We are a regional health service that lends walking aids to people with weak legs after illness or surgery.
We invite tenders for a powered hip-assist exoskeleton: worn at the waist, it helps each thigh to swing and push back while the wearer keeps their own balance.

1. Supply 1,500 sets a year, at no more than €1,800 each with battery.
2. At each hip, give 4 Nm rated in walking, 12 Nm peak and 600 degrees a second unloaded. The rated torque must lift a 1.2 kg share of the leg at the thigh.
3. Leave the hip free from 25 degrees back to 120 degrees forward, and let each leg spread 35 degrees outward. With power off, the legs must still swing.
4. One size serves all borrowers: 330 to 375 mm across the hip joints, thighs 420 to 480 mm round. Adjust it without tools.
5. Weigh no more than 2.5 kg with battery, and measure no more than 550 mm across at the widest setting, so that the wearer can use an armchair.
6. The battery comes out without tools and charges on our present stations (21.6 V nominal, XT30 plug). It must last an hour at a mean 40 W, stay under 100 Wh and hold a UN 38.3 report.
7. Work indoors and out, from 0 to 35 °C, in sweat and light rain. Nothing that the wearer can touch may pass 50 °C.
8. One press must cut drive power even when the software hangs.
9. Pads at back and thigh come off without tools for washing between borrowers. Our workshops must be able to change a motor or circuit board with hand tools.
10. The maker should have its own machining, assembly and test benches, with regular suppliers for castings, forgings, sheet metal, springs, gears, profiles, composites, plastics, rubber, heat treatment, plating, sewing and electronics.

## Design

## What the leg asks of the hips

A thigh cuff about 0.31 m below the hip axis feels 12/0.31 = 39 N at peak and 13 N at rated torque. The 1.2 kg share needs 1.2 × 9.81 = 11.8 N. The cuff sits in front of the thigh, some 83 mm inboard of the lever's root, so it also tilts the output bearing. The frame must carry 12 Nm from each hip round to the back.

## Torque in a pod that fits an armchair

| Choice | Taken | Rejected, and why |
|---|---|---|
| Drive position | At each hip | On the back with cables: a 30 mm pulley radius means 12/0.03 = 400 N of pull, and sheath friction on an unpowered leg |
| Gearing | One planetary stage, 9:1 | Direct drive: 12/1.45 = 8.3 times the 8 mm motor stack, about 50 mm more per side and nearly 600 mm overall. Strain wave at 50:1: (50/9)² = 31 times the reflected inertia for the same rotor, and a dearer reducer |
| Fit | Sliding frame arms | Three frame sizes: triple stock in a lending pool |
| Frame arm | Flat tube | Round tube: needs a key against twist |

The motor is a flat outer-rotor unit, 64 mm across, with 1.45 Nm peak and 0.5 Nm rated. At an assumed 92% efficiency, 1.45 × 9 × 0.92 = 12.0 Nm and 0.5 × 9 × 0.92 = 4.1 Nm. It is wound to 0.18 Nm/A, since 0.21 would give only 546 degrees a second at the hip from a nearly empty battery. At that battery's 18 V, free speed is 18/0.18 = 100 rad/s at the motor, or 637 degrees a second at the hip.

Sun, planets and ring have 12, 42 and 96 teeth of module 0.5. Each of three sun meshes carries 1.45/0.003/3 = 161 N, about 215 MPa at the tooth root with a form factor of 0.3. That calls for case-hardened steel. One 40 × 51 × 5 crossed-roller bearing takes the tilt by itself; two spaced ball bearings would deepen the pod. There is no brake, so with power off only drag, still to be tested, resists the leg.

## Taking the reaction round the body

Each pod bolts to a bracket whose socket holds a 7 × 24 mm tube with 1.5 mm walls. The tube bends 57 degrees toward the back and slides in an extruded guide. Its oval shape cannot turn in the bore. At the engraved width scale the wall is 1.2 mm, and twist gives 12,000/(2 × 117 × 1.2) = 43 MPa. That equals √3 × 43 = 74 MPa in tension, past the 69 MPa or so that 6063-T6 bears over endless cycles, even before the notches count. The scale must be printed instead: the full wall sees 59 MPa.

Each arm slides 15 mm either way, and 30 mm of it remains in the guide at the widest setting. A cam lever closes a slit jaw on it.

## Following the thigh

A side hinge below each pod runs free, 45 degrees outward. The lever is a 4 × 24 mm band rolled round the thigh. Near its root, 39 N bends it by 39 × 0.21 = 8.2 Nm, or 8,200/384 = 21 MPa, and twists it by 39 × 0.083 = 3.2 Nm, or about 28 MPa. The cuff tilts 20 and turns 45 degrees each way, so its plate lies flat on the leg.

## Heat beside the hip

Rated torque takes 2.7 A, and 2.7² × 1.3 = 9.5 W in the winding; with other losses I allow 12.5 W. The metal base and bracket spread this heat. I estimate that a pod sheds 0.35 W/K at rest and 0.5 W/K in walking. Strides that crest at 4 Nm cost about 7.5 W, so 15 K. Holding 4 Nm still would settle 12.5/0.35 = 36 K up. A temperature switch therefore folds the torque back at 45 °C of the pod's metal.

## Pieces at 1,500 sets

The price aim keeps die-casting tools to one pair, for the brackets, and cuts flat soft parts on cheap steel-rule dies.

| Pieces | Material | Process | What it asks of the shape |
|---|---|---|---|
| Covers, battery case and lid, holster, swivel cap | PC-ABS | moulded | even walls, draft |
| Clamp lever, thigh plate | PA6-GF30 | moulded | side pin for the lever's bore |
| Hip brackets | A380 | die-cast, milled | 3 degree cores; machined socket |
| Pod bases, lever bridges | 6061-T6 | milled | open pockets |
| Rear guide | 6061-T6 | extruded, broached, milled | one constant section |
| Frame arms | 6063-T6 | drawn tube, bent | one 80 mm bend |
| Thigh levers | 7075-T6 | laser-cut, rolled | one flat blank |
| Knuckles, hinge leaves | 7075-T6 | extruded, milled | side profile in the section |
| Carriers, rotor hubs, trunnions | 7075-T6 | turned, then milled or drilled | seats in one chucking |
| Motor mounts | 6061-T6 | turned, milled | lobes round a turned core |
| Ring gears | 42CrMo4 | broached, hardened, ground | open ends |
| Suns, planets | 16MnCr5 | hobbed, hardened, ground | hob run-out |
| Belt, bands, wings, wraps | fabric | die-cut, sewn | flat panels |
| Stiffeners | PP | die-cut | flat |

Motors, bearings, hinge pins, buckles, cells and screws are bought.

## Power and leads

Six 18650 cells in series give 21.6 × 2.5 = 54 Wh. Twelve would give 108 Wh, over the limit. The pack is bought complete with its protection board, and two pairs of magnets hold it in its holster.

Leads run inside the frame arms, where waves hold 17 mm of slack for the 15 mm slide. No wire crosses a hip axis. The power key clears a separate latch, which disables both motor bridges and opens the main switch without the processor.

## Building and lending it

Bearing, carrier and ring gear go into the base, then the driver board, then the motor as one unit. The knuckle follows, then the bracket with its arm already screwed in. Both arms slide into the guide, the sewn belt is screwed on, and last the leg levers are pinned on and take their thigh wraps.

To change a motor, the workshop takes off the belt's ear, bracket and cover, then six screws; the driver board lies beneath. Lumbar and thigh pads peel off hook-and-loop tape.

## Against the tender

1. Price: not costed. The single gear stage, one pair of casting tools and die-cut soft parts serve it. Cost and yearly capacity must be worked out with the suppliers.
2. Torque: 12.0 Nm peak on paper, without margin; to be tested. Rated 4 Nm in walking: met only below 30 °C by estimate, since 30 + 15 = 45 °C is already the fold-back; the pod's heat loss must be measured. The 1.2 kg lift: met at walking angles, with (3.6 + 0.5) × sin 50° = 3.1 Nm, but missed with the thigh level, where 1.2 × 9.81 × 0.31 = 3.6 Nm and about 0.5 Nm for lever and cuff exceed 4 Nm. A longer motor stack must raise the rated torque clear of that sum; its length is to be worked out. It eats into the spare width, and at about 2 × 12 = 24 g a millimetre it uses up the 15 g that the leads leave spare within 1 mm, so weight must come off elsewhere. Held still, 4 Nm lasts about ten minutes from 25 °C by estimate. Speed: near empty, 18 V gives 18/0.18/9 = 11.1 rad/s, or 637 degrees a second before losses: to be tested. The winding takes 1.45/0.18 = 8.1 A at peak, and driver and phase leads are laid out for 8 A: to be checked. The longer stack must keep to 0.18 Nm/A, with fewer turns, so margin at peak needs a driver and leads for more current.
3. Movement: met backward (30) and outward (45). The forward stop is at 145, but the right lever's room past the battery on the belt depends on the wearer: to be tested. Unpowered drag: to be tested.
4. Hips: met, 322 to 382 mm between the ear pads. Thighs: 380 to 540 mm estimated, to be tested. Cam levers and straps need no tools.
5. Width: met, 2 × (203 + 29 + 15) = 494 mm over the pods. Mass: 2.46 kg estimated from the drawn pieces, without the leads, and so only 0.04 kg under the limit. The leads, about 1.1 m at some 23 g a metre, take 25 g of that and leave 15 g; to be weighed, since built pieces may eat up the margin. The longer stack breaks the limit unless weight comes off elsewhere.
6. Battery: 54 Wh, plug and removal met. The hour: 54/40 = 1.35 h new and warm, but not shown for an aged pack at 0 °C, which must still give 40/54 = 74%; if it can't, it needs cells of more capacity. UN 38.3: to be tested by the pack's supplier.
7. Rated assist at 35 °C: missed, since 35 + 15 = 50 °C is past the fold-back. The longer stack must also bring the walking loss well under (45 − 35) × 0.5 = 5 W. It spares only the winding, not the other 12.5 − 9.5 = 3 W, so the pod may need more cooling surface as well. Touch temperature and rain: to be tested. Boards are varnished and pod covers gasketed, but the rear cover has no gasket and needs seals at its edge, arms and clamps.
8. Stop: provided in hardware; to be tested.
9. Pads and workshop repair: met. The holster is riveted to the belt, so the belt itself is cleaned by hand.
10. Making: met with the trades named.

I see three more weak spots, and all stay open. The guide's clamp cuts may see 205 MPa at peak torque, an estimate to test first. That is twice what 6061-T6 bears over endless cycles, about 97 MPa, and a guide that cracks in mid-stride can bring the wearer down: the cuts need thicker roots that still let the cam lever close the jaw by hand, to be worked out for repeated peaks before that test. An arm pushed at the pod cocks in its guide, so the wearer must hold it beside the housing until a longer overlap is worked out. The gears leave about 0.4 degree of play at the hip; if wearers feel it, the teeth must mesh closer.

The model that follows still has the 8 mm stack, the thin roots and the engraved scale. The guide and the scale hold up any trial on a person, and the motor holds up release for series, since points 2 and 7 and the mass in point 5 hang on it.

design.py (build123d, millimetres) builds the pieces and their assembly, and ends with product, the parts list, where each made piece names the folder of its shop programs. Its other words: bodies: what moves as one, the first standing still; joins: how the copies of a body hold; joints: a tree, each at 0 in the pose drawn; stops: copies that meet at the end of a range; couples: gears, screws, belts and cables; cables: drawn only; order: each copy with the way it comes from, and how far; show: about six seconds of the product at work; stands: false if it is held, hung or bolted down; mounted: what a wall, door or bench holds; slings: cloth or cord fast to two bodies; bends: pressed aside as the other moves; yearly: how many are made in a year; spec: the ratings, loads, sizes and flows of such a product; drives: what moves each axis; tools: tool points with their payload. Part 1 of 4:

FILE: design.py
"""Hip-assist exoskeleton: a waist frame, two planetary hip drives, two thigh levers with cuffs, belt and battery."""

import functools
import math

from build123d import *


PITCH = 6
FLEXION = {1: 81, -1: 73}
FOLD = {1: 69.5, -1: 77}
CUFF_TILT, CUFF_TURN = {1: -9, -1: 0}, {1: -27, -1: 13}
SIDES = {1: "left", -1: "right"}

# ---- Ranges
HIP_RANGE = (-30, 145)
FOLD_OUT = 45  # as far as a hip spreads, so that the wearer never leans on this stop
TILT, TURN = 20, 45
WIDTH_TRAVEL = 15

# ---- Pod. Its x runs back, y up and z outboard from the seam of the cover; the drive's x runs along the tail.
SEAM = 203
POD_R, TAIL, FLARE = 40, 39, 74
TAIL_SLANT, TAIL_END = -9, 65.3
COVER_H, COVER_WALL, COVER_DRAFT, COVER_EDGE = 29, 1.6, 2, 3
CROWN_FROM, CROWN_R, CROWN_ARC = -16, 180, 21
DECK, RIM, BASE_IN, PLATE_TOP, PLATE_IN = -0.8, -3, -7.5, -13.8, -16
POST_D, WELL, SLOT_R, SCREW_BOSS, GASKET_T, LABYRINTH = 4.4, -3.8, 33.5, 4.4, 1.2, 0.3
TAIL_WALL, HUB_ROOM, CAST_DRAFT, CAST_FILLET = 4, 24.5, 3, 0.8
COOLING_BAR, THERMAL_PAD = (50, 61), (10, 12, 1)  # the base stands under the motor bridge, along the tail
BUFFER, BUFFER_PROUD, BUFFER_AT = (12, 6, 2.5), 1, 28.6  # sunk in the stop faces; the peak torque presses 8 MPa on it
COVER_SCREWS = [(-17.9, 31), (-17.9, -31), (87, 12.2), (62, -19.4)]
BRACKET_SCREWS = [(29, 26.5), (29, -26.5), (70, -14), (95, 5.5)]
BRACKET_DOWELS = [(22, 30), (19, -30.5)]
BOARD_SCREWS = [(-32, 0), (38, 20), (38, -20)]
EAR_SCREWS, EAR_BOSS_D = [(-22, 14), (-6, -26), (45, 11)], 6
LEAD_HOLE, LEAD_SLOT = (44, 53), (18, 6)  # the battery lead enters the right bracket above the wing; its plug passes the slot
KEY_AT, KEY_Z, KEY_L, KEY_W, KEY_PITCH = 55, 1.5, 37, 10, 18
KEY_FLANGE, KEY_SQUEEZE, KEY_BOARD_AT, KEY_BOARD, KEY_SOCKET = 1.7, 0.5, 5.4, (40, 13, 1), 3.2
ENCODER_BOARD, ENCODER_Z, NOTCH_SEAL = (-7, 52, 12, 0.8), -14.3, (13, 7.5, 3)
LAMP_D = 3
BOARD_T, DRIVER_BORE, DRIVER_END = 1.6, 58.6, 82
PHASE_PLUG, KEY_PLUG, HARNESS_PLUG, ENCODER_PLUG, PLUG_MOUTH = 44.4, 76, 66, 44, 3.5  # along the tail
CASE_LIMIT = 45  # degrees C of the pod's metal at which the driver folds its torque back
HALL_PLUG, ANGLE_PLUG = (37, -12), 37.5  # the sockets of the motor's sensors and of the encoder's lead

# ---- Drive: frameless motor and a 9:1 planetary stage
MODULE, SUN, PLANET, RING, SHIFT, BACKLASH = 0.5, 12, 42, 96, 0.3, 0.03
RING_BACKLASH, RING_ADDENDUM = 0.08, 0.85  # the ring is hardened after broaching, and its short tips clear the planets' root fillets
RATIO = 1 + RING / SUN
ORBIT = MODULE * (SUN + PLANET) / 2
OUTPUT_BEARING, OUTPUT_Z = (40, 51, 5), -6.5
RING_D, RING_FLANGE, LOBE_AT, LOBE_R = 54, 1.7, 30, 3.6
GEAR_Z, GEAR_W, PIN_D = -0.5, 5, 4
SMALL_BEARING, INNER_RING, SEAT_FIT = (5, 13, 4), 7.4, 0.01  # 695 with C3 clearance, in the planets and on the sun shaft; only the outer rings are pressed
PLANET_BEARING_Z, PLANET_LIP = GEAR_Z + (GEAR_W - SMALL_BEARING[2]) / 2, 11.8
# The ring gear stands on the output bearing's outer ring alone. Its flange clears the deck by twice what that ring may be too narrow, and thermal paste fills the gap
RING_UNDER, RING_CLEAR, RING_PILOTS = OUTPUT_Z + OUTPUT_BEARING[2], DECK + 0.15, (OUTPUT_BEARING[1] - 0.02, RING_D - 0.02)
OUTPUT_FITS = (OUTPUT_BEARING[0] - 0.014, OUTPUT_BEARING[1] + 0.014)  # g5 and H7: both rings of the thin bearing are clamped, not pressed
PIN_ENDS, PIN_HEAD = (OUTPUT_Z + 0.5, PLANET_BEARING_Z + SMALL_BEARING[2] + 0.05), 0.7
CARRIER_TOP, CARRIER_FLANGE, SPIGOT_D, SPIGOT_Z, CARRIER_BORE = -0.8, 43.5, 18, -10.5, (12, -7)
HUB_SCREW_AT, HUB_DOWEL_AT = 16, 14
MOUNT_D, MOUNT_UNDER, MOUNT_TOP, MOUNT_END, BOSS_D, GROOVE_D = 57, 5.3, 6.5, 16.8, 16, 29
LEAD_TONGUE, LEAD_GROOVE = 10, (7.6, 0.6, 2.2)  # the motor's leads are bonded in a groove that dips under the rotor: width, two depths
ROTOR_BEARING_Z, SEAT_SHOULDER, PRELOAD_GAP = (MOUNT_UNDER, MOUNT_END - SMALL_BEARING[2]), 11.5, 0.5
STATOR_BORE, STATOR_D, STACK, SLOTS, POLES = 32, 58, (8.8, 16.8), 24, 28
STATOR_TOOTH = 3  # width of the laminated tooth under each coil of 30 turns
ROTOR_D, HUB_D, HUB_Z, HUB_HOLES, HUB_BOSS = 64, 61.6, (18.7, 20.6), (15, 18), 9
SUN_SHANK, HUB_SEAT, MAGNET = 4, (MOUNT_END + PRELOAD_GAP, 24), (6, 2.5)
SUN_KNURL = (4.08, 3.5)  # diameter and length of the blank for a straight knurl DIN 82 RAA 0.5, whose 25 teeth rise to 4.3 and bear 5 Nm; they aren't drawn
LEAD_IN = 0.3
PRESS, DRAFT, PILOT = 0.02, 0.7, 1.9

# ---- Knuckle and side hinge
KNUCKLE_IN, KNUCKLE_OUT, HUB_R, NECK_W = -12.2, -7.8, 22, 24
HINGE_AT, HINGE_Z, LUG_R, FORK_W, FORK_GAP, WEB_AT = 54, 2, 6.5, 32, 21.1, 48
NECK_BEND, NECK_RAMP, LUG_FOOT = 38, 34.5, (43.6, -3.6)  # the neck thickens toward the lugs as soon as it is past the base's boss
HINGE_PIN, BUSH, BARREL_R, BARREL_W, FORK_FLARE = 5, (7, 5, 11, 1), 5.5, 19, 0.6
HEEL_REACH, HEEL_TIP, LANDING = 9.2, 2, 3.5  # the leaf's heel, and how far inboard of the pin it lands on the web
LEAF_W, LEAF_SPAN, BRIDGES, BRIDGE_W, BRIDGE_H, BRIDGE_SCREW_AT = 38, (11.5, 45), (18, 38), 8, 6.6, 15.2

# ---- Thigh lever: its flat runs along the thigh and round it
LEVER_T, LEVER_W, LEVER_FROM, ROLL_FROM, ROLL_R = 4, 24, 13.5, 13, 51
REACH, TIP_AT, CAP, CAP_R, CAP_H, CAP_WALL, CAP_SCREW_AT = 255, 126, 36, 8, 9, 1.8, 10.5
SWIVEL_PIN, STEM_D, STEM_TOP, STEM_SPIGOT, STOP_PIN, STOP_PIN_AT = (3, 24), 12, 3.5, 5, (2, 6), 4.2

# ---- Cuff: x along the thigh, y across it, z out from the swivel's pin
PLATE_CROWN, PLATE_T, PLATE_R, PLATE_ARC, PLATE_L, PLATE_FLATS = -17.5, 3, 60, 28, 80, (13, 17)
SWIVEL_BOSS, STOP_POCKET = (20, 4), 2.5
PAD_L, PAD_T, PAD_FLATS = 118, 4, (4, 27)
WEBBING, THIGH_WEBBING, WAIST_WEBBING, WEB_T, CLOTH_T, TRIM_T, MESH_T, BINDING = 25, 30, 38, 1, 3, 0.5, 1, 9
# Cloth is screwed down through a sewn-on stiffener and a wide washer, which seats on a boss or bush once the cloth is squeezed
STIFFENER_T, CLOTH_SQUEEZE, CLOTH_WASHER, BELT_BUSH_D = 1.5, 0.5, (3.2, 12, 0.8), 6
CLOTH_GRIP = CLOTH_T + STIFFENER_T - CLOTH_SQUEEZE

# ---- Frame arm and its socket
TUBE_W, TUBE_H, TUBE_WALL, TUBE_R = 7, 24, 1.5, 3.4
ARM_Y, ARM_Z, ARM_FROM, BEND_FROM, BEND_R, BEND, ARM_LEG = 145, 47, 27, 105.5, 80, 57, 32
SOCKET, SLEEVE, ARM_SCREW_AT = 22, (13, 32, 38), (12, 6.5)
ARM_SCREW_HOLE = (3.3, 11)  # it runs on behind the arm, clear of the screw's tip
NOTCH_FLOOR, NOTCH_SLOPE = -10.3, 6  # the cable notch's floor meets that of the cable way without a ridge
STOP_AT, STOP_Z, STOP_COLLAR, SOCKET_PLAY, SOCKET_LEAD_IN, CABLE_WAY = 32, ARM_SCREW_AT[1], (3.1, 5.7, 1.3), 0.06, 0.5, (4.8, 18)
LINER_FLANGE, LINER_L, LINER_WAY, LINER_EDGE, LINER_PLAY = 1.2, 14, 7.6, 9.1, 0.1

# ---- Rear housing and width clamps
HOUSING_L, MIDDLE_L, FRONT_Y, HOUSING_WALL, HOUSING_EDGE = 150, 114, 138, 1.8, 1.2
MIDDLE_SECTION = [(FRONT_Y - 4, 16.9), (160, 17.4, 3), (164, 22.2, 4), (172, 51, 20), (174, 70.4, 2.5), (FRONT_Y - 4, 71.1)]
END_SECTION = [(FRONT_Y - 4, 16.9), (160, 17.4, 3), (163, 21, 4), (166.5, 55, 2.5), (154.3, 55.3, 1), (154.3, 70.75, 2.5), (FRONT_Y - 4, 71.1)]
GUIDE_L, GUIDE_Z, GUIDE_FLANGE, GUIDE_FLOOR, GUIDE_WALL, GUIDE_PLAY, EAR_Y, SLIT = 145, (19.2, 68.8), 3, 1.2, 2.2, 0.1, 152.1, 2
COLLAR_W, CROSS_CUT, CROSS_ROOT, GUIDE_WINDOW, THIN_BACK = 4.4, 4, 35, (20, 12), 76  # at its root a cross cut sees 45 MPa each way at the rated torque, and 205 at the peak
CLAMP_X, CLAMP_Y, CLAMP_Z, CLAMP_LEAN = 66, 168.4, 63.5, 6
CAM_R, CAM_RISE, CAM_OVER, CLAMP_W, CLAMP_GAP, CLAMP_L, BARREL_D = 5.5, 0.6, 10, 13, 3.6, 47, 7
SADDLE_D, SADDLE_BORE, SADDLE_R, SADDLE_DIP = 9, 3.4, 6, 0.6
# The shut cam bends the guide's jaw in by this, of which 0.27 takes up the play; the screw is set for 15 N at the lever. The jaw is drawn unbent
CLAMP_SQUEEZE = 0.4
HOUSING_SCREWS = [(x, z) for x in (-49, 49) for z in (25, 65)]
BELT_SCREWS = [(x, z) for x in (-30, 30) for z in (25, 65)]
MAIN_BOARD, MAIN_Y, MAIN_Z, MAIN_SCREWS = (86, 34), 159.6, 44, (78, 26)
MAIN_PLUGS = {"left": (-22, 3), "right": (22, -7.4), "battery": (22, 7.4)}

# ---- Battery: z along the cells, y out from the belt
CELL_D, CELL_L, PACK, PACK_FACET, PACK_WALL, LID_H, LID_WALL, LID_STEP = 18.4, 65, (59.4, 40.8, 72), 6.4, 1.5, 8, 1.8, 1
HOLSTER_WALL, HOLSTER_L, HOLSTER_SIDE, HOLSTER_SKIRT, FOOT_T = 2.2, 55, 24, 7, 1.6
HOLSTER_RIVETS, RIVET_D = [(x, z) for x in (-25.5, 25.5) for z in (20, 44)], 4
PLUG, PLUG_NOSE = (10.2, 5.2), (8.6, 3.6, 5)  # XT30
HOLD_MAGNET, HOLD_AT, HOLD_WALL = (8, 3), [(-17, 10), (17, 10)], 1.4  # two pairs, about 25 N on a battery of 3.3 N
# Four ETFE wires of 0.5 mm2, each 1.25 across, fill a circle of 3.0, and the braid adds 0.4; a harness has two of them and four of 0.6, in a circle of 2.7
LEAD_D, HARNESS_D, LEAD_Z, FERRULE, LEAD_SLANT = 3.5, 3.2, -4.6, (4.6, 3), 30
# Two staggered pairs of square hooks guide the battery over the holster's whole height, and let go together once it is lifted by RAIL_GRIP
RAILS, RAIL_GRIP, RAIL_GAP, RAIL_PLAY, RAIL_SIDE = [(3, 2), (13, 37)], 18, 4.2, 0.25, 1.2  # each pair: from the middle, height of its foot
RAIL_WEB, RAIL_W, RAIL_LIP, RAIL_RAMP = 1.5, 5, 1.3, 4
COUPLING_L = 20  # an XT30 pair in the battery lead, at which the right wing comes off


# ---------------------------------------------------------------- geometry
def sin(degrees):
    return math.sin(math.radians(degrees))


def cos(degrees):
    return math.cos(math.radians(degrees))


def tan(degrees):
    return math.tan(math.radians(degrees))


def polar(r, angle):
    return r * cos(angle), r * sin(angle)


def circle_of(r, count, first=0):
    return [polar(r, first + 360 * k / count) for k in range(count)]


def along_tail(points):
    """Points of the drive's frame, in the pod's."""
    return [(x * cos(TAIL) - y * sin(TAIL), x * sin(TAIL) + y * cos(TAIL)) for x, y in points]


def meet(a, b):
    """Where two lines cross; each is given by the angle of its normal and its distance."""
    across = sin(b[0] - a[0])
    return (a[1] * sin(b[0]) - b[1] * sin(a[0])) / across, (b[1] * cos(a[0]) - a[1] * cos(b[0])) / across


def outline(corners):
    """A face through corners (x, y) or (x, y, radius)."""
    points, ends = [Vector(*c[:2]) for c in corners], []
    for k, (p, corner) in enumerate(zip(points, corners)):
        if len(corner) < 3 or not corner[2]:
            ends.append((p,))
            continue
        u, v = (points[k - 1] - p).normalized(), (points[(k + 1) % len(points)] - p).normalized()
        half, r = math.acos(u.dot(v)) / 2, corner[2]
        ends.append((p + u * (r / math.tan(half)), p + (u + v).normalized() * (r / math.sin(half) - r), p + v * (r / math.tan(half))))
    edges = []
    for here, after in zip(ends, ends[1:] + ends[:1]):
        if len(here) == 3:
            edges.append(Edge.make_three_point_arc(*here))
        if (after[0] - here[-1]).length > 1e-5:
            edges.append(Edge.make_line(here[-1], after[0]))
    face = Face(Wire(edges))
    return face if face.normal_at().Z > 0 else -face


def inset(corners, by):
    """The corners of an anticlockwise outline, moved inward."""
    points, moved = [Vector(*c[:2]) for c in corners], []
    for k, (p, corner) in enumerate(zip(points, corners)):
        u, v = (p - points[k - 1]).normalized(), (points[(k + 1) % len(points)] - p).normalized()
        q = p + Vector(-u.Y - v.Y, u.X + v.X) * (by / (1 + u.dot(v)))
        r = max(corner[2] - math.copysign(1, u.cross(v).Z) * by, 0.5) if len(corner) > 2 and corner[2] else 0
        moved.append((q.X, q.Y, r))
    return moved


def box(width, height, r=0, at=(0, 0)):
    return [(at[0] + i * width / 2, at[1] + j * height / 2, r) for i, j in ((-1, -1), (1, -1), (1, 1), (-1, 1))]


def span(x0, x1, y0, y1, r=0):
    return box(x1 - x0, y1 - y0, r, ((x0 + x1) / 2, (y0 + y1) / 2))


def prism(section, z0, z1, on=Plane.XY):
    face = outline(section) if isinstance(section, list) else section
    return Solid.extrude(on.offset(z0) * face, on.z_dir * (z1 - z0))


def drafted(corners, z0, z1, draft=1.0, on=Plane.XY):
    """A prism that has its size at z0 and narrows toward z1; with a negative draft it widens."""
    far = inset(corners, abs(z1 - z0) * tan(draft))
    return Solid.make_loft([on.offset(z) * outline(c).outer_wire() for c, z in ((corners, z0), (far, z1))], ruled=True)


def turned(profile):
    """A solid of revolution about z, from (radius, z) points."""
    return Solid.revolve(Plane.XZ * outline(profile), 360, Axis.Z)


def pin(d, z0, z1, draft=0.0):
    return turned([(0, z0), (d / 2, z0), (d / 2 - abs(z1 - z0) * tan(draft), z1), (0, z1)])


def sunk(d, face, through):
    """A clearance hole from z = face up to z = through, with the 90 degree seat of an ISO 10642 head."""
    head, hole = 2.24 * d + 0.1, d + 0.3
    return turned([(0, face), (head / 2, face), (hole / 2, face + (head - hole) / 2), (hole / 2, through), (0, through)])


def eased(d, z0, z1, mouth=LEAD_IN):
    """A hole from z0 to z1 with a lead-in at z1."""
    r, back = d / 2, math.copysign(mouth, z0 - z1)
    return turned([(0, z0), (r, z0), (r, z1 + back), (r + mouth, z1), (0, z1)])


def gear(teeth, shift, tip, root, thinner):
    """Involute teeth of 20 degrees, with one centred on +x; tip and root in modules from the shifted pitch circle."""
    pitch = MODULE * teeth / 2
    base, outer, inner = pitch * cos(20), pitch + MODULE * (shift + tip), pitch + MODULE * (shift - root)
    involute = lambda r: math.tan(a := math.acos(min(base / r, 1))) - a
    half = lambda r: math.degrees((MODULE * (math.pi / 2 + 2 * shift * tan(20)) - thinner) / 2 / pitch + involute(pitch) - involute(r))
    radii, edges = (inner, (max(inner, base) + outer) / 2, outer), []
    for k in range(teeth):
        tooth, after = 360 * k / teeth, 360 * (k + 1) / teeth
        rise, fall = ([polar(r, tooth + sense * half(r)) for r in radii] for sense in (-1, 1))
        edges += [Edge.make_three_point_arc(*rise), Edge.make_line(rise[2], fall[2]), Edge.make_three_point_arc(*fall[::-1]), Edge.make_line(fall[0], polar(inner, after - half(inner)))]
    return Face(Wire(edges))


def cushion(corners, roll, height, skin=0.0):
    """A pillow whose edge rises in an elliptic arc, roll wide; with a skin, the outside of its cover."""
    wires = []
    foot = 22
    a_roll, a_height = roll / cos(foot), height / (1 - sin(foot))
    for a in (foot, 35, 49, 63, 77, 88):
        normal = math.degrees(math.atan2(a_roll * sin(a), a_height * cos(a)))
        out = skin / cos(normal) if a == foot else skin * cos(normal)
        by, z = a_roll * (cos(foot) - cos(a)) - out, a_height * (sin(a) - sin(foot)) + skin * sin(normal) * (a > foot)
        rounded = [(x, y, c[2] * (0.25 + 0.75 * cos(a) / cos(foot)) + out) for (x, y, _), c in zip(inset(corners, by), corners)]
        wires.append(Pos(0, 0, z) * outline(rounded).outer_wire())
    return Solid.make_loft(wires)


# ---------------------------------------------------------------- rolled sheet
def allowance(angle, radius, t):
    return math.radians(abs(angle)) * (radius + t / 2)


def curl(bend, t, share=1.0):
    """Takes the flat beyond a bend (x, y, heading, angle, inner radius) to where it lies once bent."""
    x, y, heading, angle, radius = bend
    at, width, centre = Pos(x, y) * Rot(0, 0, heading), allowance(angle, radius, t), radius + t if angle > 0 else -radius
    return at * Pos(-width / 2, 0, centre) * Rot(0, -angle * share, 0) * Pos(width / 2 - width * share, 0, -centre) * at.inverse()


def run_of(*turns, t=WEB_T, start=0.0, sense=1):
    """The bends of a strip, from (straight run, angle, inner radius, skew) taken one after the other along x or back."""
    bends = []
    for straight, angle, radius, *skew in turns:
        width = allowance(angle, radius, t) / cos(sum(skew))
        bends.append((sense * (start + straight + width / 2), 0, 90 - 90 * sense + sum(skew), angle, radius))
        start += straight + width
    return bends, start


def eye(bar, up=1, gap=0.05):
    """The turns that take webbing round a bar and back down onto itself, and how far from the bar it closes."""
    r, lean = bar / 2 + 0.05, 30
    straight = (2 * r - gap - (r + 2 * WEB_T) * (1 - cos(lean))) / sin(lean)
    return [(0, up * (180 + lean), r), (straight, -up * lean, WEB_T)], (r + 2 * WEB_T) * sin(lean) + straight * cos(lean)


def rolled(flat, t, bends):
    """The solids of a flat of thickness t, rolled about each of its bends."""
    if not bends:
        return [prism(face, 0, t) for face in flat.faces()]
    bend, rest = bends[0], bends[1:]
    at, width = Pos(*bend[:2]) * Rot(0, 0, bend[2]), allowance(*bend[3:], t)
    band = lambda x0, x1: Compound((flat.intersect(at * outline(span(x0, x1, -900, 900))) or ShapeList()).faces())
    beyond = [b for b in rest if past(bend, b) > 0]
    solids = rolled(band(-900, -width / 2), t, [b for b in rest if b not in beyond])
    solids += [curl(bend, t) * s for s in rolled(band(width / 2, 900), t, beyond)]
    for strip in band(-width / 2, width / 2).faces():
        strip, wires = at.inverse() * strip, []
        x0, x1 = min(v.X for v in strip.vertices()), max(v.X for v in strip.vertices())
        for x in (x0 + (x1 - x0) * k / 12 for k in range(13)):
            within = max(min(x, x1 - 1e-6), x0 + 1e-6)
            ys = [v.Y for v in strip.intersect(Edge.make_line((within, -900), (within, 900))).vertices()]
            wires.append(curl(bend, t, x / width + 0.5) * at * Wire.make_polygon([(x, min(ys), 0), (x, max(ys), 0), (x, max(ys), t), (x, min(ys), t)]))
        solids.append(Solid.make_loft(wires))
    return solids


def sheet(flat, t, bends=(), holes=()):
    """A piece of cloth, webbing or plate: its flat, with round holes (x, y, d), cut and rolled."""
    with BuildSketch() as blank:
        add(flat)
        for x, y, d in holes:
            with Locations((x, y)):
                Circle(d / 2, mode=Mode.SUBTRACT)
    first, *others = rolled(blank.sketch, t, list(bends))
    with BuildPart() as part:
        add(first.fuse(*others, tol=1e-4) if others else first)
    part.part.blank = (blank.sketch, t, list(bends))
    return part.part


def landed(bends, t):
    """Where the flat beyond a row of bends lies."""
    return functools.reduce(lambda place, bend: place * curl(bend, t), bends, Pos())


def draped(first, t, *panels, laid=()):
    """The bends that take a sheet from its first panel onto each (plane, radius), and where each panel's flat then lies; laid: bends before these."""
    bends, places = list(laid), [first * landed(laid[:k], t) for k in range(len(laid) + 1)]
    for plane, radius in panels:
        x, y, heading = bends[-1][:3] if bends else (0, 0, 0)
        point, onward, local = Vector(x, y), Vector(*polar(1, heading)), Plane(places[-1].inverse() * plane.location)
        n = local.z_dir
        across = Vector(n.X, n.Y).normalized() * math.copysign(1, n.dot(onward))
        angle = math.degrees(math.atan2(-n.dot(across), n.Z))
        back = (radius + t * (angle > 0)) * tan(abs(angle) / 2)
        line = local.origin.dot(n) / n.dot(across) - back + allowance(angle, radius, t) / 2
        point += onward * ((line - point.dot(across)) / onward.dot(across))
        bends.append((point.X, point.Y, math.degrees(math.atan2(across.Y, across.X)), angle, radius))
        places.append(places[-1] * curl(bends[-1], t))
    return bends, places


def past(bend, point):
    """How far a point of the flat lies beyond a bend's line."""
    return (point[0] - bend[0]) * cos(bend[2]) + (point[1] - bend[1]) * sin(bend[2])


def overlay(corners, bends, t):
    """Corners and bends of a tape that is sewn on top of a rolled sheet, laid from the sheet's last panel back."""
    moved, following, laid, shift = [Vector(*c[:2]) for c in corners], set(range(len(corners))), [], Vector()
    for x, y, heading, angle, radius in bends[::-1]:
        inner = radius + t if angle < 0 else radius - TRIM_T
        step = Vector(*polar(allowance(angle, inner, TRIM_T) - allowance(angle, radius, t), heading + 180))
        following = {k for k in following if past((x, y, heading), corners[k]) < 0}
        moved = [p + step * (k in following) for k, p in enumerate(moved)]
        laid.append((x + shift.X + step.X / 2, y + shift.Y + step.Y / 2, heading + 180, angle, inner))
        shift += step
    return [(p.X, p.Y, *c[2:]) for p, c in zip(moved, corners)], laid


def tape(flat, bends):
    """A binding or trim, with those of the bends that it reaches."""
    return sheet(flat, TRIM_T, [b for b in bends if any(past(b, tuple(v)) > -allowance(*b[3:], TRIM_T) / 2 for v in flat.vertices())])


def anticlockwise(corners):
    area = sum(a[0] * b[1] - a[1] * b[0] for a, b in zip(corners, corners[1:] + corners[:1]))
    return corners if area > 0 else corners[::-1]


def edging(corners, keep):
    """A binding tape along an outline, as far as it lies within keep."""
    corners = anticlockwise(corners)
    with BuildSketch() as strip:
        add(outline(corners))
        add(outline(inset(corners, BINDING)), mode=Mode.SUBTRACT)
        add(keep, mode=Mode.INTERSECT)
    return strip.sketch


def within_binding(corners, keep):
    """A trim or patch on a panel, inside its binding."""
    with BuildSketch() as trim:
        add(outline(inset(anticlockwise(corners), BINDING + 0.2)))
        add(outline(keep), mode=Mode.INTERSECT)
    return trim.sketch


def handed(part, side, about=Plane.XZ):
    with BuildPart() as hand:
        add(part if side > 0 else part.mirror(about))
    return hand.part


# ---------------------------------------------------------------- frames
FLIP = Rot(180, 0, 0)
WORN = Pos(0, 0, POD_R) * Rot(-PITCH, 0, 0)
REARWARD = Plane((0, 0, 0), x_dir=(-1, 0, 0), z_dir=(0, 1, 0))
SIDEWAYS = Plane((0, 0, 0), x_dir=(0, 1, 0), z_dir=(1, 0, 0))
POD = {s: WORN * Plane((s * SEAM, 0, 0), x_dir=(0, 1, 0), z_dir=(s, 0, 0)).location for s in SIDES}
DRIVE = {s: POD[s] * Rot(0, 0, s * TAIL) for s in SIDES}
CARRIED = {s: s * (270 - FLEXION[s] - TAIL) for s in SIDES}
OUTPUT = {s: DRIVE[s] * Rot(0, 0, CARRIED[s]) for s in SIDES}
ROTOR = {s: DRIVE[s] * Rot(0, 0, 180 / SUN + RATIO * CARRIED[s]) for s in SIDES}
PLANETS = {s: [DRIVE[s] * Rot(0, 0, a) * Pos(ORBIT, 0) * Rot(0, 0, -a * RING / PLANET) for a in (CARRIED[s] + 120 * k for k in range(3))] for s in SIDES}
HINGE = {s: OUTPUT[s] * Pos(HINGE_AT, 0, HINGE_Z) * Rot(-90, 0, 0) for s in SIDES}
LEAF = {s: HINGE[s] * Rot(0, 0, FOLD[s]) for s in SIDES}
LEVER_BEND = (0, ROLL_FROM + allowance(90, ROLL_R, LEVER_T) / 2, 90, -90, ROLL_R)
LEVER = {s: LEAF[s] * Pos(0, LEVER_T / 2, 0) * Rot(90, 0, 0) for s in SIDES}
TIP_IN = LEVER_T / 2 + ROLL_R + TIP_AT - ROLL_FROM - allowance(90, ROLL_R, LEVER_T)
TIP_UP = ROLL_FROM + ROLL_R + LEVER_T + SWIVEL_PIN[0] / 2
SWIVEL = {s: LEAF[s] * Plane((REACH, TIP_IN, -s * TIP_UP), x_dir=(-s, 0, 0), z_dir=(0, 0, -s)).location for s in SIDES}
STEM = {s: SWIVEL[s] * Rot(0, CUFF_TILT[s], 0) for s in SIDES}
CUFF = {s: STEM[s] * Rot(0, 0, CUFF_TURN[s]) for s in SIDES}
ARM = {s: WORN * Pos(0, 0, ARM_Z) * Rot(0, 0 if s > 0 else 180, 0) for s in SIDES}
ARM_END = Pos(BEND_FROM, ARM_Y - BEND_R) * Rot(0, 0, -BEND) * Pos(ARM_LEG, BEND_R)
MOUTH_AT = (ARM_END * Pos(-SOCKET, 0)).position
MOUTH = Plane((MOUTH_AT.Y, ARM_Z, MOUTH_AT.X - SEAM), x_dir=(cos(BEND), 0, sin(BEND)), z_dir=(-sin(BEND), 0, cos(BEND)))
TOP_EDGE = TAIL + FLARE - 90
KEY_EDGE = Rot(0, 0, TOP_EDGE) * Pos(KEY_AT, POD_R)
KEYS = {s: POD[s] * Rot(0, 0, s * TOP_EDGE) * Pos(KEY_AT, s * POD_R, KEY_Z) * Rot(-90 * s, 0, 0) for s in SIDES}
CLAMP = {s: WORN * Pos(s * CLAMP_X, CLAMP_Y, CLAMP_Z) * REARWARD.location for s in SIDES}
MAIN = WORN * Pos(0, MAIN_Y, MAIN_Z) * Plane.XZ.location
STOP_LINES = [(180 - HIP_RANGE[1], NECK_W / 2 + BUFFER_PROUD), (-HIP_RANGE[0], NECK_W / 2 + BUFFER_PROUD)]


def at(frame, x=0, y=0, z=0):
    return [round(v, 3) for v in (frame * Pos(x, y, z)).position]


def way(frame, x=0, y=0, z=0):
    return [round(v, 5) for v in (frame * Pos(x, y, z)).position - frame.position]


def behind(x, z, y):
    """A place on the rear housing whose z looks forward, at the wearer."""
    return WORN * Pos(x, y, z) * Plane.XZ.location


# ---------------------------------------------------------------- pod shells
def teardrop(by=0.0, corner=2.0):
    r, end = POD_R - by, (TAIL_SLANT, TAIL_END - by)
    low, top, nose = (TAIL - FLARE, r), (TAIL + FLARE, r), (TAIL + 180, r)
    return [(*meet(low, end), corner), (*meet(end, top), corner), (*meet(top, nose), r), (*meet(nose, low), r)]


def slot_side(by=0.0):
    """All that lies on the knuckle's side of the two stop faces."""
    up, down = ((a, d + by) for a, d in STOP_LINES)
    return [meet(down, (-60, 70)), meet(up, down), meet(up, (125, 70)), polar(110, 170), polar(110, 255)]


# The bracket's closed room for the leads: walled off from the knuckle's slot, and led round the bosses
TAIL_ROOM = [(28, -7, 1.6), (31, -7, 1.6), (34.5, 2.5, 4), (47.5, 2.5, 2), (58.5, 18, 2), (55, 23, 4), (59, 38, 4), (68, 38.5, 2), (71, 59, 2), (56, 59, 4), (53.5, 63, 2), (10.5, 45, 2), (10.5, 33.5, 4), (3, 32, 1.6), (3.5, 29, 1.6), (27.5, 16.5, 26)]


def lobed(core, lobe, fillet_r):
    """The outline of the drive's six screw lobes."""
    with BuildSketch() as sketch:
        Circle(core)
        with Locations(*circle_of(LOBE_AT, 6, 30)):
            Circle(lobe)
        fillet([v for v in sketch.vertices() if abs(math.hypot(v.X, v.Y) - core) < 1e-3 and abs(v.Y) > 1e-3], fillet_r)
    return sketch.sketch.face()


@functools.cache
def cover_body(wall=0.0):
    """The cover's outside, or with a wall the room in it: a teardrop whose crown falls in an arc toward the tail."""
    r, centre, below = CROWN_R - wall, Vector(CROWN_FROM, COVER_H - CROWN_R), -1.0 * bool(wall)
    on = lambda a: centre + Vector(r * sin(a), r * cos(a))
    far = on(CROWN_ARC) + Vector(cos(CROWN_ARC), -sin(CROWN_ARC)) * 40
    with BuildPart() as body:
        add(drafted(teardrop(wall + below * tan(COVER_DRAFT), 4.5 - wall), below, COVER_H + 1, COVER_DRAFT))
        with BuildSketch(Plane.XZ):
            with BuildLine():
                ThreePointArc(on(0), on(CROWN_ARC / 2), on(CROWN_ARC))
                Polyline(on(CROWN_ARC), far, (far.X, -9), (-50, -9), (-50, on(0).Y), on(0))
            make_face()
        extrude(amount=100, both=True, mode=Mode.INTERSECT)
        crown = [f for f in body.faces() if f.normal_at().Z > 0.8]
        fillet([e for f in crown for e in f.edges() if sum(e in g.edges() for g in crown) == 1], COVER_EDGE - wall)
    return body.part.solid()


def key_window():
    return KEY_EDGE * drafted(span(-KEY_L / 2 - 0.1, KEY_L / 2 + 0.1, -3, 1), KEY_Z + KEY_W / 2 + 0.1, DECK - 1, -1)


def make_pod_cover(side):
    r = SCREW_BOSS / 2
    with BuildPart() as cover:
        add(cover_body())
        add(cover_body(COVER_WALL), mode=Mode.SUBTRACT)
        # Screw bosses, joined to the wall, and two stepped ribs that back the key board and keep it down
        for (x, y), normal in zip(along_tail(COVER_SCREWS), (TAIL + 120, TAIL - 120, TAIL + FLARE, TAIL - FLARE)):
            place = Pos(x, y) * Rot(0, 0, normal)
            boss = drafted([(-r, -r, r), (0.6, -r), (4, -0.8), (4, 0.8), (0.6, r), (-r, r, r)], 0, COVER_H, -DRAFT)
            add((place * boss).intersect(cover_body(COVER_WALL / 2)).solid().intersect(prism(box(300, 300), 0, COVER_H)).solid())
            add(place * pin(SCREW_BOSS, 0, DECK))
            add(place * pin(PILOT, DECK, 14 if x < 0 or y < 0 else 7.5, DRAFT), mode=Mode.SUBTRACT)
        for x in (-17, 12):
            back = -KEY_BOARD_AT - KEY_BOARD[2] - 0.1
            rib = drafted(span(x - 0.5, x + 0.5, back - 1.6, back), 3, COVER_H, -DRAFT)
            step = drafted(span(x - 0.45, x + 0.45, back - 1, 1), KEY_Z + KEY_BOARD[1] / 2 + 0.1, COVER_H, -DRAFT)
            add([(KEY_EDGE * s).intersect(cover_body(COVER_WALL / 2)).solid() for s in (rib, step)])
        add(key_window(), mode=Mode.SUBTRACT)
    return handed(cover.part, side)


def key_pocket(more=0.0):
    half = KEY_BOARD[0] / 2 + 1.2 + more
    return KEY_EDGE * outline(span(-half, half, -KEY_BOARD_AT - KEY_BOARD[2] - 0.1 - more, -KEY_FLANGE + more, 1.1 + more))


def base_wells():
    """The pocket in the base's tail, and the two windows beside the cooling bar through which the driver board's lower sockets are plugged."""
    near, far = COOLING_BAR
    front = [(43, 14, 2.5), (32.5, 14, 2.5), (32.5, -14, 2.5), (42.5, -14, 2.5), (43, -25, 2.5)]
    rear = [(75, -10.3, 2.5), (77, -14, 1.6), (93, 0, 1.6), (82, 8.5, 2.5)]
    plans = (front + [(57, -21, 2.5), (58, -10.3, 2.5)] + rear + [(43.5, 19, 2.5)], front + [(near, -23, 2.5), (near, 17.2, 2.5), (43.5, 19, 2.5)], [(far, -10.3, 1.6), *rear, (far, 14.2, 1.6)])
    return [Rot(0, 0, TAIL) * outline(corners) for corners in plans]


def key_notch():
    return KEY_EDGE * outline(span(-KEY_L / 2 - 0.1, KEY_L / 2 + 0.1, -4.5, 4))


def knuckle_slot():
    with BuildSketch() as slot:
        add(outline(slot_side()))
        Circle(SLOT_R, mode=Mode.SUBTRACT)
        fillet([v for v in slot.vertices() if math.hypot(v.X, v.Y) < SLOT_R + 0.01 and v.X > -SLOT_R / 2 and abs(v.Y) > 1], 3.1)
    return slot.sketch


def harness_window():
    return outline(span(58, 82, ARM_Z - 7, ARM_Z + 7, 2.1))


def make_pod_base(side):
    seat, (well, *windows) = OUTPUT_BEARING[1], base_wells()
    with BuildPart() as base:
        add(prism(teardrop(0, 4.5), BASE_IN, DECK))
        add(prism(knuckle_slot().face(), BASE_IN, RIM), mode=Mode.SUBTRACT)
        # Bearing seat, the lip that makes a labyrinth with the knuckle's hub, well, windows and posts
        add(eased(OUTPUT_FITS[1], OUTPUT_Z, DECK), mode=Mode.SUBTRACT)
        add(pin(seat - 3, OUTPUT_Z - LABYRINTH, DECK), mode=Mode.SUBTRACT)
        add(pin(2 * (HUB_R + LABYRINTH), BASE_IN, DECK), mode=Mode.SUBTRACT)
        add(prism(well, BASE_IN, WELL), mode=Mode.SUBTRACT)
        add([prism(window, BASE_IN, DECK) for window in windows], mode=Mode.SUBTRACT)
        add(prism(harness_window(), BASE_IN, RIM + 0.5), mode=Mode.SUBTRACT)
        add(prism(key_pocket(), KEY_Z - KEY_BOARD[1] / 2, DECK), mode=Mode.SUBTRACT)
        add(prism(key_notch(), KEY_Z - KEY_W / 2 - 0.1, DECK), mode=Mode.SUBTRACT)
        with Locations(*along_tail(BOARD_SCREWS)):
            add(pin(POST_D, DECK, 0))
            add(pin(2, BASE_IN, 0), mode=Mode.SUBTRACT)
        with Locations(*along_tail(circle_of(LOBE_AT, 6, 30))):
            add(sunk(2.5, BASE_IN, DECK), mode=Mode.SUBTRACT)
        with Locations(*along_tail(COVER_SCREWS)):
            add(pin(2.5, BASE_IN, DECK), mode=Mode.SUBTRACT)
            add(pin(4.6, BASE_IN, RIM), mode=Mode.SUBTRACT)
        with Locations(*along_tail(BRACKET_SCREWS)):
            add(pin(3, BASE_IN, DECK), mode=Mode.SUBTRACT)
        with Locations(*along_tail(BRACKET_DOWELS)):
            add(eased(3 - PRESS, DECK, BASE_IN), mode=Mode.SUBTRACT)
    return handed(base.part, side)


def make_thermal_pad():
    with BuildPart() as pad:
        add(prism(box(*THERMAL_PAD[:2]), 0, THERMAL_PAD[2]))
    return pad.part


def make_pod_gasket(side):
    """Closed-cell sponge, squeezed by a third: it seals the cover up to the keypad and beds the driver board"""
    with BuildSketch() as flat:
        add(outline(teardrop(0.2, 4.3)))
        add(Rot(0, 0, TAIL) * lobed(RING_D / 2 + 0.6, LOBE_R + 0.2, 2.8), mode=Mode.SUBTRACT)
        add(base_wells()[0], mode=Mode.SUBTRACT)
        add(KEY_EDGE * outline(span(-KEY_BOARD[0] / 2 - 1.2, KEY_BOARD[0] / 2 + 1.2, -10, -KEY_FLANGE)), mode=Mode.SUBTRACT)
        add(KEY_EDGE * outline(span(-KEY_L / 2, KEY_L / 2, -10, 2)), mode=Mode.SUBTRACT)
        with Locations(*along_tail(COVER_SCREWS)):
            Circle(SCREW_BOSS / 2 + 0.1, mode=Mode.SUBTRACT)
        with Locations(*along_tail(BOARD_SCREWS)):
            Circle(2.3, mode=Mode.SUBTRACT)
    face = flat.faces().sort_by(SortBy.AREA)[-1]
    return sheet(face if side > 0 else -face.mirror(Plane.XZ), GASKET_T)


SOCKET_SECTION = inset(box(TUBE_W, TUBE_H, TUBE_R), -SOCKET_PLAY)
TAIL_FACE = Plane((*polar(TAIL_END + 0.2, TAIL_SLANT), BASE_IN), z_dir=(*polar(cos(2), TAIL_SLANT), -sin(2)))
BUFFER_SEATS = [Rot(0, 0, a) * Pos(d + BUFFER[2] - BUFFER_PROUD, sense * BUFFER_AT) for (a, d), sense in zip(STOP_LINES, (1, -1))]


def cable_way():
    """From the floor of the arm's socket to the face of the pod's tail."""
    return (MOUTH * drafted(box(*CABLE_WAY, 2.2), SOCKET - 1, SLEEVE[2] + 3, 1.5)).split(TAIL_FACE, Keep.TOP)


def cable_notch():
    """The way on through the bracket's tail wall."""
    floor, half = NOTCH_FLOOR - 1.5, CABLE_WAY[1] / 2 + 0.2
    sides = [(TAIL_SLANT, TAIL_END + 0.2 + (floor - BASE_IN) * tan(2)), (90, ARM_Z + half), (TAIL_SLANT + 180, TAIL_WALL + 2 - TAIL_END), (270, half - ARM_Z)]
    notch = drafted([meet(a, b) for a, b in zip(sides, sides[1:] + sides[:1])], floor, BASE_IN + 1, -2)
    return notch.split(Plane((0, ARM_Z, NOTCH_FLOOR), z_dir=(0, sin(NOTCH_SLOPE), cos(NOTCH_SLOPE))), Keep.TOP)


def lead_slot():
    return Pos(*LEAD_HOLE) * Rot(0, 0, TOP_EDGE) * drafted(box(*LEAD_SLOT, 2.9), PLATE_IN, ENCODER_Z, -CAST_DRAFT)


def arm_screw_places():
    return [MOUTH.location * Pos(SLEEVE[0] / 2, y, ARM_SCREW_AT[0]) * Rot(0, 90, 0) for y in (-ARM_SCREW_AT[1], ARM_SCREW_AT[1])]


def cored(floor, *rooms):
    """What the die's core takes out above a floor, with round edges."""
    with BuildPart() as core:
        add(rooms)
        fillet(core.edges().filter_by_position(Axis.Z, floor - 0.01, floor + 0.01), CAST_FILLET)
    return core.part


def bracket_casting(side, stock=0.0):
    """The left bracket before it is machined; stock lies on the face that meets the base."""
    face, above, sunk_in, boss = BASE_IN + stock, BASE_IN + 1, BUFFER[2] - BUFFER_PROUD, EAR_BOSS_D / 2
    with BuildPart() as bracket:
        add(drafted(teardrop(-stock * tan(1.5), 4.5), face, PLATE_IN, 1.5))
        fillet(bracket.edges().group_by(Axis.Z)[0], 1.2)
        add(drafted(box(*SLEEVE[:2], SLEEVE[0] / 2 - 0.1), 0, SLEEVE[2], 0, MOUTH))
        # The plate runs on into the sleeve without a notch
        add(drafted(span(TAIL_END, TAIL_END + 13, ARM_Z - 10, ARM_Z + 10, 2), PLATE_IN, PLATE_IN + 4, -CAST_DRAFT))
        add(drafted(teardrop(-0.2 - stock * tan(2), 4.7), face, 6, -2), mode=Mode.SUBTRACT)
        add(cored(PLATE_TOP, drafted(slot_side(), PLATE_TOP, above, -CAST_DRAFT), pin(2 * HUB_ROOM, PLATE_TOP, above, -CAST_DRAFT)), mode=Mode.SUBTRACT)
        # The room for the leads, the beds of the buffers and the encoder board, and the bosses of the wing's ear
        add(cored(ENCODER_Z, drafted(TAIL_ROOM, ENCODER_Z, above, -CAST_DRAFT)), mode=Mode.SUBTRACT)
        with Locations(*BUFFER_SEATS):
            add(drafted(span(-sunk_in - 1, 0, -BUFFER[0] / 2, BUFFER[0] / 2, 0.5), PLATE_TOP, above, -CAST_DRAFT), mode=Mode.SUBTRACT)
        add(Rot(0, 0, TAIL) * drafted(inset(encoder_outline(), -0.1), ENCODER_Z, above, -CAST_DRAFT), mode=Mode.SUBTRACT)
        with Locations(*EAR_SCREWS):
            add(turned([(0, PLATE_IN + 1), (boss + 1, PLATE_IN + 1), (boss + 1, PLATE_IN), (boss + 0.15, PLATE_IN, CAST_FILLET), (boss, PLATE_IN - CLOTH_GRIP), (0, PLATE_IN - CLOTH_GRIP)]))
        add([cable_way(), cable_notch(), *[lead_slot()] * (side < 0)], mode=Mode.SUBTRACT)
    return bracket.part


def make_hip_bracket(side):
    """Die-cast: it carries the drive's reaction into the arm, and the motor's heat out of the base."""
    with BuildPart() as bracket:
        add(bracket_casting(side))
        add([prism(SOCKET_SECTION, 0, SOCKET, MOUTH), drafted(inset(SOCKET_SECTION, -SOCKET_LEAD_IN), 0, SOCKET_LEAD_IN, 45, MOUTH)], mode=Mode.SUBTRACT)
        with Locations(*along_tail(BRACKET_SCREWS)):
            add(sunk(3, PLATE_IN, BASE_IN), mode=Mode.SUBTRACT)
        with Locations(*along_tail(BRACKET_DOWELS)):
            add(eased(3.05, PLATE_TOP, BASE_IN), mode=Mode.SUBTRACT)
        with Locations(*EAR_SCREWS):
            add(pin(3, PLATE_IN - CLOTH_GRIP, PLATE_TOP), mode=Mode.SUBTRACT)
        # A driver reaches the cover's screws through these
        with Locations(*along_tail(COVER_SCREWS)):
            add(pin(SCREW_BOSS, PLATE_IN, BASE_IN), mode=Mode.SUBTRACT)
        with Locations(*arm_screw_places()):
            r, depth = ARM_SCREW_HOLE[0] / 2, ARM_SCREW_HOLE[1]
            add(turned([(0, -depth - r / tan(59)), (r, -depth), (r, 1), (0, 1)]), mode=Mode.SUBTRACT)
    return handed(bracket.part, side)


def make_buffer():
    return sheet(outline(box(*BUFFER[:2], 0.5)), BUFFER[2])


def make_notch_seal():
    """Shuts the notch through which the encoder board leaves the bracket's room"""
    return sheet(outline(box(*NOTCH_SEAL[:2], 0.5)), NOTCH_SEAL[2])


def make_grommet():
    """Moulded onto the battery lead, which crosses it on a slant"""
    low, high = PLATE_IN, ENCODER_Z
    with BuildPart() as grommet:
        add(prism(box(*LEAD_SLOT, 2.9), low, high))
        add(prism(inset(box(*LEAD_SLOT, 2.9), -0.8), high, high + 1))
        with Locations(Pos(0, 0, (low + high) / 2) * Rot(0, 90 - LEAD_SLANT, 0)):
            Cylinder(LEAD_D / 2 + 0.1, 2 * LEAD_SLOT[0], mode=Mode.SUBTRACT)
    return grommet.part


def make_keypad(side):
    """Left: power key and lamp window. Right: plus and minus. z looks out of the pod; the flange is squeezed between board and wall."""
    keys = [(KEY_PITCH / 2, 14, 6.5)] if side > 0 else [(x, 16, 7.5) for x in (-KEY_PITCH / 2, KEY_PITCH / 2)]
    with BuildPart() as pad:
        add(prism(box(*KEY_BOARD[:2], 1.5), -KEY_BOARD_AT, KEY_SQUEEZE - KEY_FLANGE))
        add(prism(box(KEY_L, KEY_W, 2.5), -KEY_FLANGE, 1.2))
        for x, length, width in keys:
            add(prism(box(length, width, 2, (x, 0)), 1.2, 2.2))
        fillet(pad.edges().group_by(Axis.Z)[-1], 0.6)
        add(prism(box(KEY_L - 3, KEY_W - 2, 1.5), -KEY_BOARD_AT, 0.2), mode=Mode.SUBTRACT)
        for x, *_ in keys:
            add(Pos(x, 0) * pin(3, 2.4 - KEY_BOARD_AT, 0.2))
        if side > 0:
            add(Pos(-KEY_PITCH / 2, 0) * pin(LAMP_D - 0.1, 0, 1.2), mode=Mode.SUBTRACT)
    return pad.part


# ---------------------------------------------------------------- boards
def encoder_outline():
    x0, x1, width, _ = ENCODER_BOARD
    return span(x0, x1, -width / 2, width / 2, 2)


def driver_outline():
    """A ring round the reducer with a tail for the bridge; the same board serves both pods."""
    edge = lambda by, x: (POD_R - by - x * cos(FLARE)) / sin(FLARE)
    rim = POD_R - 2.4
    half = [(*meet((FLARE, rim), (180, rim)), rim), (41.5, edge(2.4, 41.5), 1), (41.5, edge(8.6, 41.5), 1), (68, edge(8.6, 68), 1), (DRIVER_END, 6, 1)]
    with BuildSketch() as flat:
        add(outline(half + [(x, -y, r) for x, y, r in half[::-1]]))
        add(lobed(DRIVER_BORE / 2, LOBE_R + 0.15, 1), mode=Mode.SUBTRACT)
        add(outline(span(0, LOBE_AT + LOBE_R + 0.2, -LEAD_TONGUE / 2 - 0.4, LEAD_TONGUE / 2 + 0.4, 1)), mode=Mode.SUBTRACT)
        with Locations(*COVER_SCREWS[:2]):
            Circle(2.6, mode=Mode.SUBTRACT)
    return flat.sketch.face()


def make_driver_board():
    return sheet(driver_outline(), BOARD_T, holes=[(*p, 2.2) for p in BOARD_SCREWS])


def make_encoder_board():
    return sheet(outline(encoder_outline()), ENCODER_BOARD[3])


def make_key_board():
    return sheet(outline(box(*KEY_BOARD[:2], 1)), KEY_BOARD[2])


def make_main_board():
    return sheet(outline(box(*MAIN_BOARD, 2)), BOARD_T, holes=[(x, y, 2.4) for x, y, _ in box(*MAIN_SCREWS)])

# ---------------------------------------------------------------- hip drive
def ring_teeth():
    return gear(RING, -SHIFT, 1.25, RING_ADDENDUM, -RING_BACKLASH)


def ring_plan():
    return lobed(RING_D / 2 + 0.2, LOBE_R - 0.2, 3.2)


def make_ring_gear():
    (lower, upper), top = (d / 2 for d in RING_PILOTS), GEAR_Z + GEAR_W
    with BuildPart() as ring:
        add(prism(ring_plan(), RING_CLEAR, RING_FLANGE))
        add(turned([(0, RING_UNDER), (lower - 0.1, RING_UNDER), (lower, RING_UNDER + 0.1), (lower, RING_CLEAR), (upper, RING_CLEAR), (upper, top - 0.3), (upper - 0.3, top), (0, top)]))
        with Locations(*circle_of(LOBE_AT, 6, 30)):
            add(pin(2.7, RING_CLEAR, RING_FLANGE), mode=Mode.SUBTRACT)
        add(prism(ring_teeth(), DECK - 1, top), mode=Mode.SUBTRACT)
    return ring.part


def planet_bore():
    seat, top = (SMALL_BEARING[1] - SEAT_FIT) / 2, GEAR_Z + GEAR_W
    return [(seat + LEAD_IN, top), (seat, top - LEAD_IN), (seat, PLANET_BEARING_Z), (PLANET_LIP / 2, PLANET_BEARING_Z), (PLANET_LIP / 2, GEAR_Z)]


def make_planet():
    """Its bearing is pressed against the lip, and keeps both its faces off the carrier and the mount."""
    with BuildPart() as planet:
        add(prism(gear(PLANET, -SHIFT, 1, 1.25, BACKLASH), GEAR_Z, GEAR_Z + GEAR_W))
        add(turned([(0, GEAR_Z + GEAR_W), *planet_bore(), (0, GEAR_Z)]), mode=Mode.SUBTRACT)
    return planet.part


PIN_JOURNAL, SUN_JOURNAL = SMALL_BEARING[0] - 0.008, SMALL_BEARING[0] - 0.02


def make_sun_shaft():
    """The bearings slide onto the journal, and are bonded there under the washer's preload. The hub is pressed up to the shoulder: the ground end centres it, and the hardened knurl cuts its own splines."""
    r, journal, (shoulder, high) = (SUN_SHANK + PRESS) / 2, SUN_JOURNAL / 2, HUB_SEAT
    with BuildPart() as sun:
        add(turned([(0, MOUNT_UNDER), (journal, MOUNT_UNDER), (journal, shoulder), (r, shoulder), (r, high - LEAD_IN), (r - LEAD_IN, high), (0, high)]))
        add(pin(SUN_KNURL[0], shoulder, shoulder + SUN_KNURL[1]))
        add(prism(gear(SUN, SHIFT, 1, 1.25, BACKLASH), GEAR_Z, MOUNT_UNDER))
    return sun.part


def make_planet_pin():
    """Pressed until its shoulder seats on the carrier's pad, which sets the bearing's end float."""
    r, journal, (low, under), head = (PIN_D + PRESS) / 2, PIN_JOURNAL / 2, PIN_ENDS, INNER_RING / 2
    with BuildPart() as stud:
        add(turned([(0, low), (r - LEAD_IN, low), (r, low + LEAD_IN), (r, PLANET_BEARING_Z), (journal, PLANET_BEARING_Z), (journal, under), (head, under), (head, under + PIN_HEAD), (0, under + PIN_HEAD)]))
    return stud.part


HUB_DOWELS = [polar(HUB_DOWEL_AT, a) for a in (60, -60)]


def carrier_profile():
    seat, face, shoulder, spigot = OUTPUT_FITS[0] / 2, OUTPUT_Z + 0.1, OUTPUT_Z + OUTPUT_BEARING[2], SPIGOT_D / 2 - 0.015
    return [(spigot - 0.4, SPIGOT_Z), (spigot, SPIGOT_Z + 0.4), (spigot, face), (seat - 0.4, face), (seat, face + 0.4), (seat, shoulder), (CARRIER_FLANGE / 2, shoulder), (CARRIER_FLANGE / 2, CARRIER_TOP)]


def make_carrier():
    """Closed toward the knuckle, so that the grease stays in; the encoder's magnet in its spigot turns with the hip."""
    bore, floor = CARRIER_BORE
    with BuildPart() as carrier:
        add(turned([(0, SPIGOT_Z), *carrier_profile(), (0, CARRIER_TOP)]))
        add([pin(bore, floor, CARRIER_TOP), pin(MAGNET[0] + 0.05, SPIGOT_Z, SPIGOT_Z + MAGNET[1])], mode=Mode.SUBTRACT)
        with Locations(*circle_of(ORBIT, 3)):
            add(pin(INNER_RING, CARRIER_TOP, PLANET_BEARING_Z))
            add(eased(PIN_D, OUTPUT_Z, PLANET_BEARING_Z, LEAD_IN / 2), mode=Mode.SUBTRACT)
        with Locations(*circle_of(HUB_SCREW_AT, 6, 30)):
            add(pin(3, OUTPUT_Z, CARRIER_TOP), mode=Mode.SUBTRACT)
        with Locations(*HUB_DOWELS):
            add(eased(3 - PRESS, CARRIER_TOP, OUTPUT_Z + 0.1), mode=Mode.SUBTRACT)
    return carrier.part


def mount_plan():
    """Six lobes, and the tongue that carries the motor's leads out past the rotor."""
    with BuildSketch() as plan:
        add(lobed(MOUNT_D / 2, LOBE_R - 0.2, 3.2))
        add(outline(span(0, LOBE_AT + LOBE_R - 0.6, -LEAD_TONGUE / 2, LEAD_TONGUE / 2, 1)))
        fillet([v for v in plan.vertices() if abs(math.hypot(v.X, v.Y) - MOUNT_D / 2) < 1e-3 and abs(abs(v.Y) - LEAD_TONGUE / 2) < 1e-3], 3.2)
    return plan.sketch.face()


def lead_grooves():
    """Outline and floor of the groove's shallow and deep parts."""
    width, shallow, deep = LEAD_GROOVE
    return [(span(start, ROTOR_D, -width / 2, width / 2, 1.6), MOUNT_TOP - depth) for start, depth in ((STATOR_BORE / 2 + 3, shallow), (RING_D / 2 + 1, deep))]


def stator_seat():
    r = STATOR_BORE / 2 - 0.02
    return [(r - 0.5, MOUNT_END), (r, MOUNT_END - 0.5), (r, STACK[0]), (r + 1, STACK[0]), (r + 1, MOUNT_TOP)]


def make_motor_mount():
    seat, (low, high), width, pilot = (SMALL_BEARING[1] - SEAT_FIT) / 2, ROTOR_BEARING_Z, SMALL_BEARING[2], RING_D / 2
    with BuildPart() as mount:
        add(prism(mount_plan(), RING_FLANGE, MOUNT_TOP))
        add(turned([(0, MOUNT_END), *stator_seat(), (0, MOUNT_TOP)]))
        add(turned([(0, RING_FLANGE), (pilot + 0.3, RING_FLANGE), (pilot, RING_FLANGE + 0.3), (pilot, MOUNT_UNDER), (seat + 0.3, MOUNT_UNDER), (seat, low + 0.3), (seat, low + width),
                    (SEAT_SHOULDER / 2, low + width), (SEAT_SHOULDER / 2, high), (seat, high), (seat, MOUNT_END - 0.3), (seat + 0.3, MOUNT_END), (0, MOUNT_END)]), mode=Mode.SUBTRACT)
        add(turned(span(BOSS_D / 2, GROOVE_D / 2, MOUNT_TOP + 0.4, MOUNT_END)), mode=Mode.SUBTRACT)
        add([prism(corners, floor, MOUNT_TOP) for corners, floor in lead_grooves()], mode=Mode.SUBTRACT)
        with Locations(*circle_of(LOBE_AT, 6, 30)):
            add(pin(2.5, RING_FLANGE, MOUNT_TOP), mode=Mode.SUBTRACT)
    return mount.part


def hub_profile():
    """The motor's side, and the far side, each from the axis outward."""
    (low, high), (under, top), rim, boss = HUB_SEAT, HUB_Z, HUB_D / 2 - 0.02, HUB_BOSS / 2
    return [(INNER_RING / 2, low), (boss, under - 0.5), (boss, under), (rim, under)], [(boss - 0.5, high), (boss, high - 0.5), (boss, top), (rim - 3, top), (rim, top - 0.7)]


def make_rotor_hub():
    near, far = hub_profile()
    with BuildPart() as hub:
        add(turned([(0, HUB_SEAT[0]), *near, *far[::-1], (0, HUB_SEAT[1])]))
        add(eased(SUN_SHANK, *HUB_SEAT[::-1], LEAD_IN / 2), mode=Mode.SUBTRACT)
        with Locations(*circle_of(HUB_HOLES[1], 6)):
            add(pin(HUB_HOLES[0], *HUB_Z), mode=Mode.SUBTRACT)
    return hub.part


def make_stator():
    (low, high), half = STACK, STATOR_TOOTH / 2
    with BuildPart() as stator:
        add(turned(span(STATOR_BORE / 2, STATOR_BORE / 2 + 2, low, high)))
        with PolarLocations(0, SLOTS):
            add(prism([(17.5, -half), (27.5, -half), (27.5, -3), (28.85, -3), (STATOR_D / 2, 0), (28.85, 3), (27.5, 3), (27.5, half), (17.5, half)], low, high))
            add(prism([(18.3, -2.1), (27.2, -3.2), (27.2, 3.2), (18.3, 2.1)], low - 1.4, high + 1.4))
    return stator.part


def make_magnet_ring():
    low, high = STACK
    with BuildPart() as ring:
        add(turned([(30.6, low - 0.5), (ROTOR_D / 2, low - 0.5), (ROTOR_D / 2, 19.4), (ROTOR_D / 2 - 0.5, 19.9), (HUB_D / 2, 19.9), (HUB_D / 2, HUB_Z[0]), (30.3, HUB_Z[0]), (30.3, 17.5), (30.6, 17.5)]))
        with PolarLocations(0, POLES):
            add(prism(span(STATOR_D / 2 + 0.3, 30.7, -2.7, 2.7), low - 0.2, high + 0.2))
    return ring.part


def make_ring(bore, outside, width):
    """A washer, bush, insert or bearing ring, standing on z = 0."""
    with BuildPart() as ring:
        Cylinder(outside / 2, width, align=(Align.CENTER, Align.CENTER, Align.MIN))
        Hole(bore / 2)
    return ring.part


# ---------------------------------------------------------------- knuckle, side hinge and thigh lever
def tangent(point, sense):
    """The line from a point of the knuckle's side view that touches its lug, given by the angle of its normal and its distance."""
    dx, dz = HINGE_AT - point[0], HINGE_Z - point[1]
    normal = math.degrees(math.atan2(dz, dx) + sense * math.asin(LUG_R / math.hypot(dx, dz))) + sense * 90
    return normal, HINGE_AT * cos(normal) + HINGE_Z * sin(normal) + LUG_R


FLANK_IN, FLANK_OUT = tangent((NECK_BEND, KNUCKLE_IN), -1), tangent(LUG_FOOT, 1)
WEB_IN = meet((0, WEB_AT), FLANK_IN)[1] - HINGE_Z
FOLD_IN = 180 - math.degrees(math.asin(BARREL_R / math.hypot(HINGE_AT - WEB_AT, WEB_IN)) + math.atan2(-WEB_IN, HINGE_AT - WEB_AT))


def knuckle_section():
    nose = (40, HINGE_AT * cos(40) + HINGE_Z * sin(40) + LUG_R)
    return [(-HUB_R - 1, KNUCKLE_IN), (NECK_BEND, KNUCKLE_IN, 10), (*meet(FLANK_IN, nose), LUG_R), (*meet(nose, FLANK_OUT), LUG_R), (*LUG_FOOT, 2), (NECK_RAMP, KNUCKLE_OUT, 6),
            (HUB_R + 1, KNUCKLE_OUT), (HUB_R + 1, OUTPUT_Z), (-HUB_R - 1, OUTPUT_Z)]
